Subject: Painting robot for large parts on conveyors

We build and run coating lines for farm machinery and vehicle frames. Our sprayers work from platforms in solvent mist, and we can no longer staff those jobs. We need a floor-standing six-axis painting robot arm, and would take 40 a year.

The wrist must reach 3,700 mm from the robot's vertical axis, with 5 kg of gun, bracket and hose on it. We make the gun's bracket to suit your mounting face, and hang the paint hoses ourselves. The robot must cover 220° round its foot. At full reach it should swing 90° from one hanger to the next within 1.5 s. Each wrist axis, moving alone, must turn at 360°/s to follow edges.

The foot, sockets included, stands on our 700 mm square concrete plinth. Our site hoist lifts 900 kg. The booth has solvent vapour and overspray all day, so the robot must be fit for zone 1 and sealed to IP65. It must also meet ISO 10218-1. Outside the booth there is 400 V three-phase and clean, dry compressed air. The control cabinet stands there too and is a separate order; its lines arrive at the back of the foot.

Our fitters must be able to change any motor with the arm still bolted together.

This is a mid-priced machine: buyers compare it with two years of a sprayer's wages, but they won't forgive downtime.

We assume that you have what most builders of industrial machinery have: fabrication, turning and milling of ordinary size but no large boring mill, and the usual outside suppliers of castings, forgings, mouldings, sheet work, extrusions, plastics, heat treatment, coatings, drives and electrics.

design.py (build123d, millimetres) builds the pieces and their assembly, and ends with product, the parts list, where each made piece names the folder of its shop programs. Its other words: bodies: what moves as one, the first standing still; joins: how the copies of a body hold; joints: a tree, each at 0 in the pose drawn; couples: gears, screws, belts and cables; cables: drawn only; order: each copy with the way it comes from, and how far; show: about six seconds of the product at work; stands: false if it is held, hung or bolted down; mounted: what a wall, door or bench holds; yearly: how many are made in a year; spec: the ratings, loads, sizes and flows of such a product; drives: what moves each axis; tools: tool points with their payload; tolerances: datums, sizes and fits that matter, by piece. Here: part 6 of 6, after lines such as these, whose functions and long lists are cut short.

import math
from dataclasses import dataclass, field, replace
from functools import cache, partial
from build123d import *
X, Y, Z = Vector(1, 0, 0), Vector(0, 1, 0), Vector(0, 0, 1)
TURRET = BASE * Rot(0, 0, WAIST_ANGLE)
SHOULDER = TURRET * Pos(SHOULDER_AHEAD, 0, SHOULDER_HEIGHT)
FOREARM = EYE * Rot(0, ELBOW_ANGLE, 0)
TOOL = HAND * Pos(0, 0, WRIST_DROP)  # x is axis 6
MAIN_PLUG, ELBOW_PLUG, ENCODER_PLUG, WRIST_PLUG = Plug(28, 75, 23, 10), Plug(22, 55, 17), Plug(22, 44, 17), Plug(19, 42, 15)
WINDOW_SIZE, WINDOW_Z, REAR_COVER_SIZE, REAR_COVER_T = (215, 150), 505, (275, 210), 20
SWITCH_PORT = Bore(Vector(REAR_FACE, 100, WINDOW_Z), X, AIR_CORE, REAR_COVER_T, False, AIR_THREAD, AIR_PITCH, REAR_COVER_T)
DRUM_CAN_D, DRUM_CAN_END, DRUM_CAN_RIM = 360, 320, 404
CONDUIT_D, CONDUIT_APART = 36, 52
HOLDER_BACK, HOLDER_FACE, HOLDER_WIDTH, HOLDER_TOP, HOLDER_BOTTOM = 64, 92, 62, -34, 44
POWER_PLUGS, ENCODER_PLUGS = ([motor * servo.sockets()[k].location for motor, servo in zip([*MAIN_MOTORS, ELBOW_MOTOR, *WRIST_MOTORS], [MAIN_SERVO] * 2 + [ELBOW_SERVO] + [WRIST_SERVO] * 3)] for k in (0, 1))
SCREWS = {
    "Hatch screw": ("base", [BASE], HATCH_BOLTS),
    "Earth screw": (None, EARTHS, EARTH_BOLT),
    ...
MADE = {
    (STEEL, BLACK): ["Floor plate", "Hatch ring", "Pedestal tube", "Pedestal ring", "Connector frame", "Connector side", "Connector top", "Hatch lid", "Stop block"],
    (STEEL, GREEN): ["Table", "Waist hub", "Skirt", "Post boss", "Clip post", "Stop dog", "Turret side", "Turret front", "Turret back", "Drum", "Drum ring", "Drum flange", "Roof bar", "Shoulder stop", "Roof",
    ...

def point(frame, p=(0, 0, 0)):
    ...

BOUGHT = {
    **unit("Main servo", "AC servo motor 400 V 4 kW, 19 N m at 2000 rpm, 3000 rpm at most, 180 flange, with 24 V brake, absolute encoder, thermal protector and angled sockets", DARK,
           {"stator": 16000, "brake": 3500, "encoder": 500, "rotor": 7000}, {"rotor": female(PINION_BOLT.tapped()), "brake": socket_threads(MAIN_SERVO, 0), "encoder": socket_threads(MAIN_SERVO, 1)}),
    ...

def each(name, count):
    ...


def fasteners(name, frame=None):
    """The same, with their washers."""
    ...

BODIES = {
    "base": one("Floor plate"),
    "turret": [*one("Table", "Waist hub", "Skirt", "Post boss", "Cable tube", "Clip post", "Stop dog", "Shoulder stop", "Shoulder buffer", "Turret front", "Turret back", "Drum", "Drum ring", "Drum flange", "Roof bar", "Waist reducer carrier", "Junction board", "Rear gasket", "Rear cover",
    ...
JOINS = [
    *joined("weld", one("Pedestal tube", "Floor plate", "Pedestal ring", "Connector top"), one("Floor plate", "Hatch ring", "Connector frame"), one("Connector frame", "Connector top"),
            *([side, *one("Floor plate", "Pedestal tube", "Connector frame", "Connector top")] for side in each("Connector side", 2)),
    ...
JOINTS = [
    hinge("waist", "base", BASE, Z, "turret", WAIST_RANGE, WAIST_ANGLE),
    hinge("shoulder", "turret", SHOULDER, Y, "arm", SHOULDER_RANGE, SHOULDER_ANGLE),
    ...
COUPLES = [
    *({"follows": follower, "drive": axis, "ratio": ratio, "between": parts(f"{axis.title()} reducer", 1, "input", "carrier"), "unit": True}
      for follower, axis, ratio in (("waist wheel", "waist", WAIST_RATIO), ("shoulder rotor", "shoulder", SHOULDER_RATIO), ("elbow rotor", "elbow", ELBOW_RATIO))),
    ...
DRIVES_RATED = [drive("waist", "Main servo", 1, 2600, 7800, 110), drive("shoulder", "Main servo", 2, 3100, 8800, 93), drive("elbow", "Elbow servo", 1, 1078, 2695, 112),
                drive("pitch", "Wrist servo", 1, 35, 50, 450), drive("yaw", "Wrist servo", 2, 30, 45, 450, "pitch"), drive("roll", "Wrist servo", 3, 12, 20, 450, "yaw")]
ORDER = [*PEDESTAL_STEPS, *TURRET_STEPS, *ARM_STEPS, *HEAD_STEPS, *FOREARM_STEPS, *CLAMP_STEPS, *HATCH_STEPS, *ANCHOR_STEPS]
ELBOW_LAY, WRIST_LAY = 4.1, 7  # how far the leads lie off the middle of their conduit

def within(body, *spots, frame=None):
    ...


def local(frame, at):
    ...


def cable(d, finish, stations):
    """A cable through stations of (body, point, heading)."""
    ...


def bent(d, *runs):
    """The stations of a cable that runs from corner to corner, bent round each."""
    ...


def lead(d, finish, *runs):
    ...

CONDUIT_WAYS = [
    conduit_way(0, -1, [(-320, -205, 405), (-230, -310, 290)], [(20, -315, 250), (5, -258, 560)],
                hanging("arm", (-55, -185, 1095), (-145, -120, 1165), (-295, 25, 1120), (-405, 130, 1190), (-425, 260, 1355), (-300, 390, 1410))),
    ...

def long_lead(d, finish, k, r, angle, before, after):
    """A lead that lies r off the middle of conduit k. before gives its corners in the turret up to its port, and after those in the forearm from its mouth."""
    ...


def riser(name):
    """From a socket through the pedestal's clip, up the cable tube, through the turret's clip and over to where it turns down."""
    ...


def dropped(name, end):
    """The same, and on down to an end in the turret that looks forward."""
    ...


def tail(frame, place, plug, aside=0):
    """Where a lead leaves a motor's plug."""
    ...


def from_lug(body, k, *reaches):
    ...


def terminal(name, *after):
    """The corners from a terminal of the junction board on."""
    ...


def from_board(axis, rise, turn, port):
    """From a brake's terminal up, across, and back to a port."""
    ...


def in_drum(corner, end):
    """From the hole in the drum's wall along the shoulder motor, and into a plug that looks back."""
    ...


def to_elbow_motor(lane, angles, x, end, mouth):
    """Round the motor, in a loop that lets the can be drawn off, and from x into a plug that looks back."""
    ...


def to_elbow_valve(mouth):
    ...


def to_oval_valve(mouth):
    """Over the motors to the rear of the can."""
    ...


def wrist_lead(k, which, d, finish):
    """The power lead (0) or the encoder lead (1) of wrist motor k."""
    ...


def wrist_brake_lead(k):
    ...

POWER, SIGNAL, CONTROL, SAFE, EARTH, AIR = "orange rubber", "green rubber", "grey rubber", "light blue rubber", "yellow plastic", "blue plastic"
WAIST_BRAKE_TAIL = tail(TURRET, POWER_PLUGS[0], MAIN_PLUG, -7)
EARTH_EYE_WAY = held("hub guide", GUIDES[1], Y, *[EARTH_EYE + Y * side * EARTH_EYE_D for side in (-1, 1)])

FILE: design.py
CABLES = [
    lead(12, POWER, dropped("waist power", tail(TURRET, POWER_PLUGS[0], MAIN_PLUG, 2))),
    lead(12, POWER, riser("shoulder power"), in_drum((-111, 2, 64), tail(SHOULDER, POWER_PLUGS[1], MAIN_PLUG, -2))),
    long_lead(7, POWER, 0, ELBOW_LAY, 60, partial(dropped, "elbow power"), partial(to_elbow_motor, 0, (50, -5, -60, -120, -175), -73, tail(FOREARM, POWER_PLUGS[2], ELBOW_PLUG, -2))),
    lead(7, SIGNAL, dropped("waist encoder", tail(TURRET, ENCODER_PLUGS[0], ENCODER_PLUG))),
    lead(7, SIGNAL, riser("shoulder encoder"), in_drum((-120, 16, 80), tail(SHOULDER, ENCODER_PLUGS[1], ENCODER_PLUG))),
    long_lead(7, SIGNAL, 0, ELBOW_LAY, 180, partial(dropped, "elbow encoder"), partial(to_elbow_motor, -9, (-30, 25, 80, 130, 180), -78, tail(FOREARM, ENCODER_PLUGS[2], ENCODER_PLUG))),
    *(wrist_lead(k, *kind) for k in range(3) for kind in ((0, 6, POWER), (1, 5, SIGNAL))),
    lead(8, CONTROL, riser("brakes"), terminal("drives", (123, 100, 470), (70, 100, 560))[::-1]),
    lead(4, CONTROL, terminal("waist", (-10, 90, 560), (-10, WAIST_BRAKE_TAIL.Y, WAIST_BRAKE_TAIL.Z), WAIST_BRAKE_TAIL)),
    lead(4, CONTROL, terminal("shoulder", (11, 94, 560), (60, 40, 680), (95, 24, 755)), in_drum((-110, 22, 56), tail(SHOULDER, POWER_PLUGS[1], MAIN_PLUG, 7))),
    long_lead(4, CONTROL, 0, ELBOW_LAY, 300, partial(from_board, "elbow", 125, 40), partial(to_elbow_motor, 7, (65, 5, -50, -110, -165), -64, tail(FOREARM, POWER_PLUGS[2], ELBOW_PLUG, 4))),
    *(wrist_brake_lead(k) for k in range(3)),
    lead(4, SAFE, dropped("purge switch", Vector(-218, -45, 440)), within("turret", (-218, 30, 440), (-226, 50, WINDOW_Z), (-226, SWITCH_PORT.at.Y - 14, WINDOW_Z))),
    long_lead(4, SAFE, 0, 9, 300, partial(dropped, "elbow flow"), to_elbow_valve),
    long_lead(4, SAFE, 1, 10.7, 30, partial(dropped, "wrist flow"), to_oval_valve),
    lead(5, EARTH, dropped("earth", local(TURRET, from_lug("turret", 1, 0)[0][1]))),
    # The upper arm's earth lead lies behind the conduits, and slides through the eye of the hub's guide, 30 mm from the shoulder's axis. It is 660 long, and needs 550 at most
    cable(5, "black plastic", [*bent(5, from_lug("turret", 2, 0, 40), within("turret", (215, -303, 385), (250, -303, 450))), *EARTH_EYE_WAY,
                               *bent(5, within("arm", (-5, -305, 60), (10, -302, 140), (-5, -281, 170)), from_lug("arm", 3, 85, 0))]),
    lead(8, AIR, riser("air"), within("turret", (-125, 0, 60), (-140, 120, 20), (-110, DRUM_CAN_END - 25, -10), frame=SHOULDER)),
    *(cable(CONDUIT_D, "black plastic", way) for way in CONDUIT_WAYS),
]


product = {
    "name": "Six-axis painting robot",
    "yearly": 40,
    "pieces": {**{name: {"folder": name.lower().replace(" ", "_"), "material": material, "finish": finish} for (material, finish), names in MADE.items() for name in names}, **BOUGHT},
    "bodies": {body: copies + [copy for name, (on, *_) in SCREWS.items() if on == body for copy in fasteners(name)] for body, copies in BODIES.items()},
    "joins": JOINS,
    "tolerances": {"together": [["Stop block", "Pedestal ring"]]},
    "joints": JOINTS,
    "couples": COUPLES,
    "drives": DRIVES_RATED,
    "tools": [{"on": "Gun holder-1", "at": point(TOOL, X * HOLDER_FACE), "payload_kg": 5}],
    "order": ORDER,
    "cables": CABLES,
    "show": [{"move": {"waist": -110, "shoulder": 45, "elbow": -35, "pitch": -40, "yaw": -70, "roll": 90}, "seconds": 1.2},
             {"move": {"waist": 20, "yaw": 40}, "seconds": 1.6},
             {"move": {"shoulder": 65, "elbow": -15, "pitch": -80, "roll": 0}, "seconds": 0.6},
             {"move": {"waist": -110, "yaw": -70}, "seconds": 1.6},
             {"move": {"waist": 0, "shoulder": 0, "elbow": 0, "pitch": 0, "yaw": 0}, "seconds": 1.2}],
    "stands": False,
    "mounted": ["Floor plate-1", *each("Anchor rod", 4)],
    "spec": {"grams": 780000, "volts": 400, "ip": 65, "loads": [{"on": "Gun holder-1", "newtons": 50, "way": [0, 0, -1], "at": point(TOOL, X * HOLDER_FACE)}]},
}
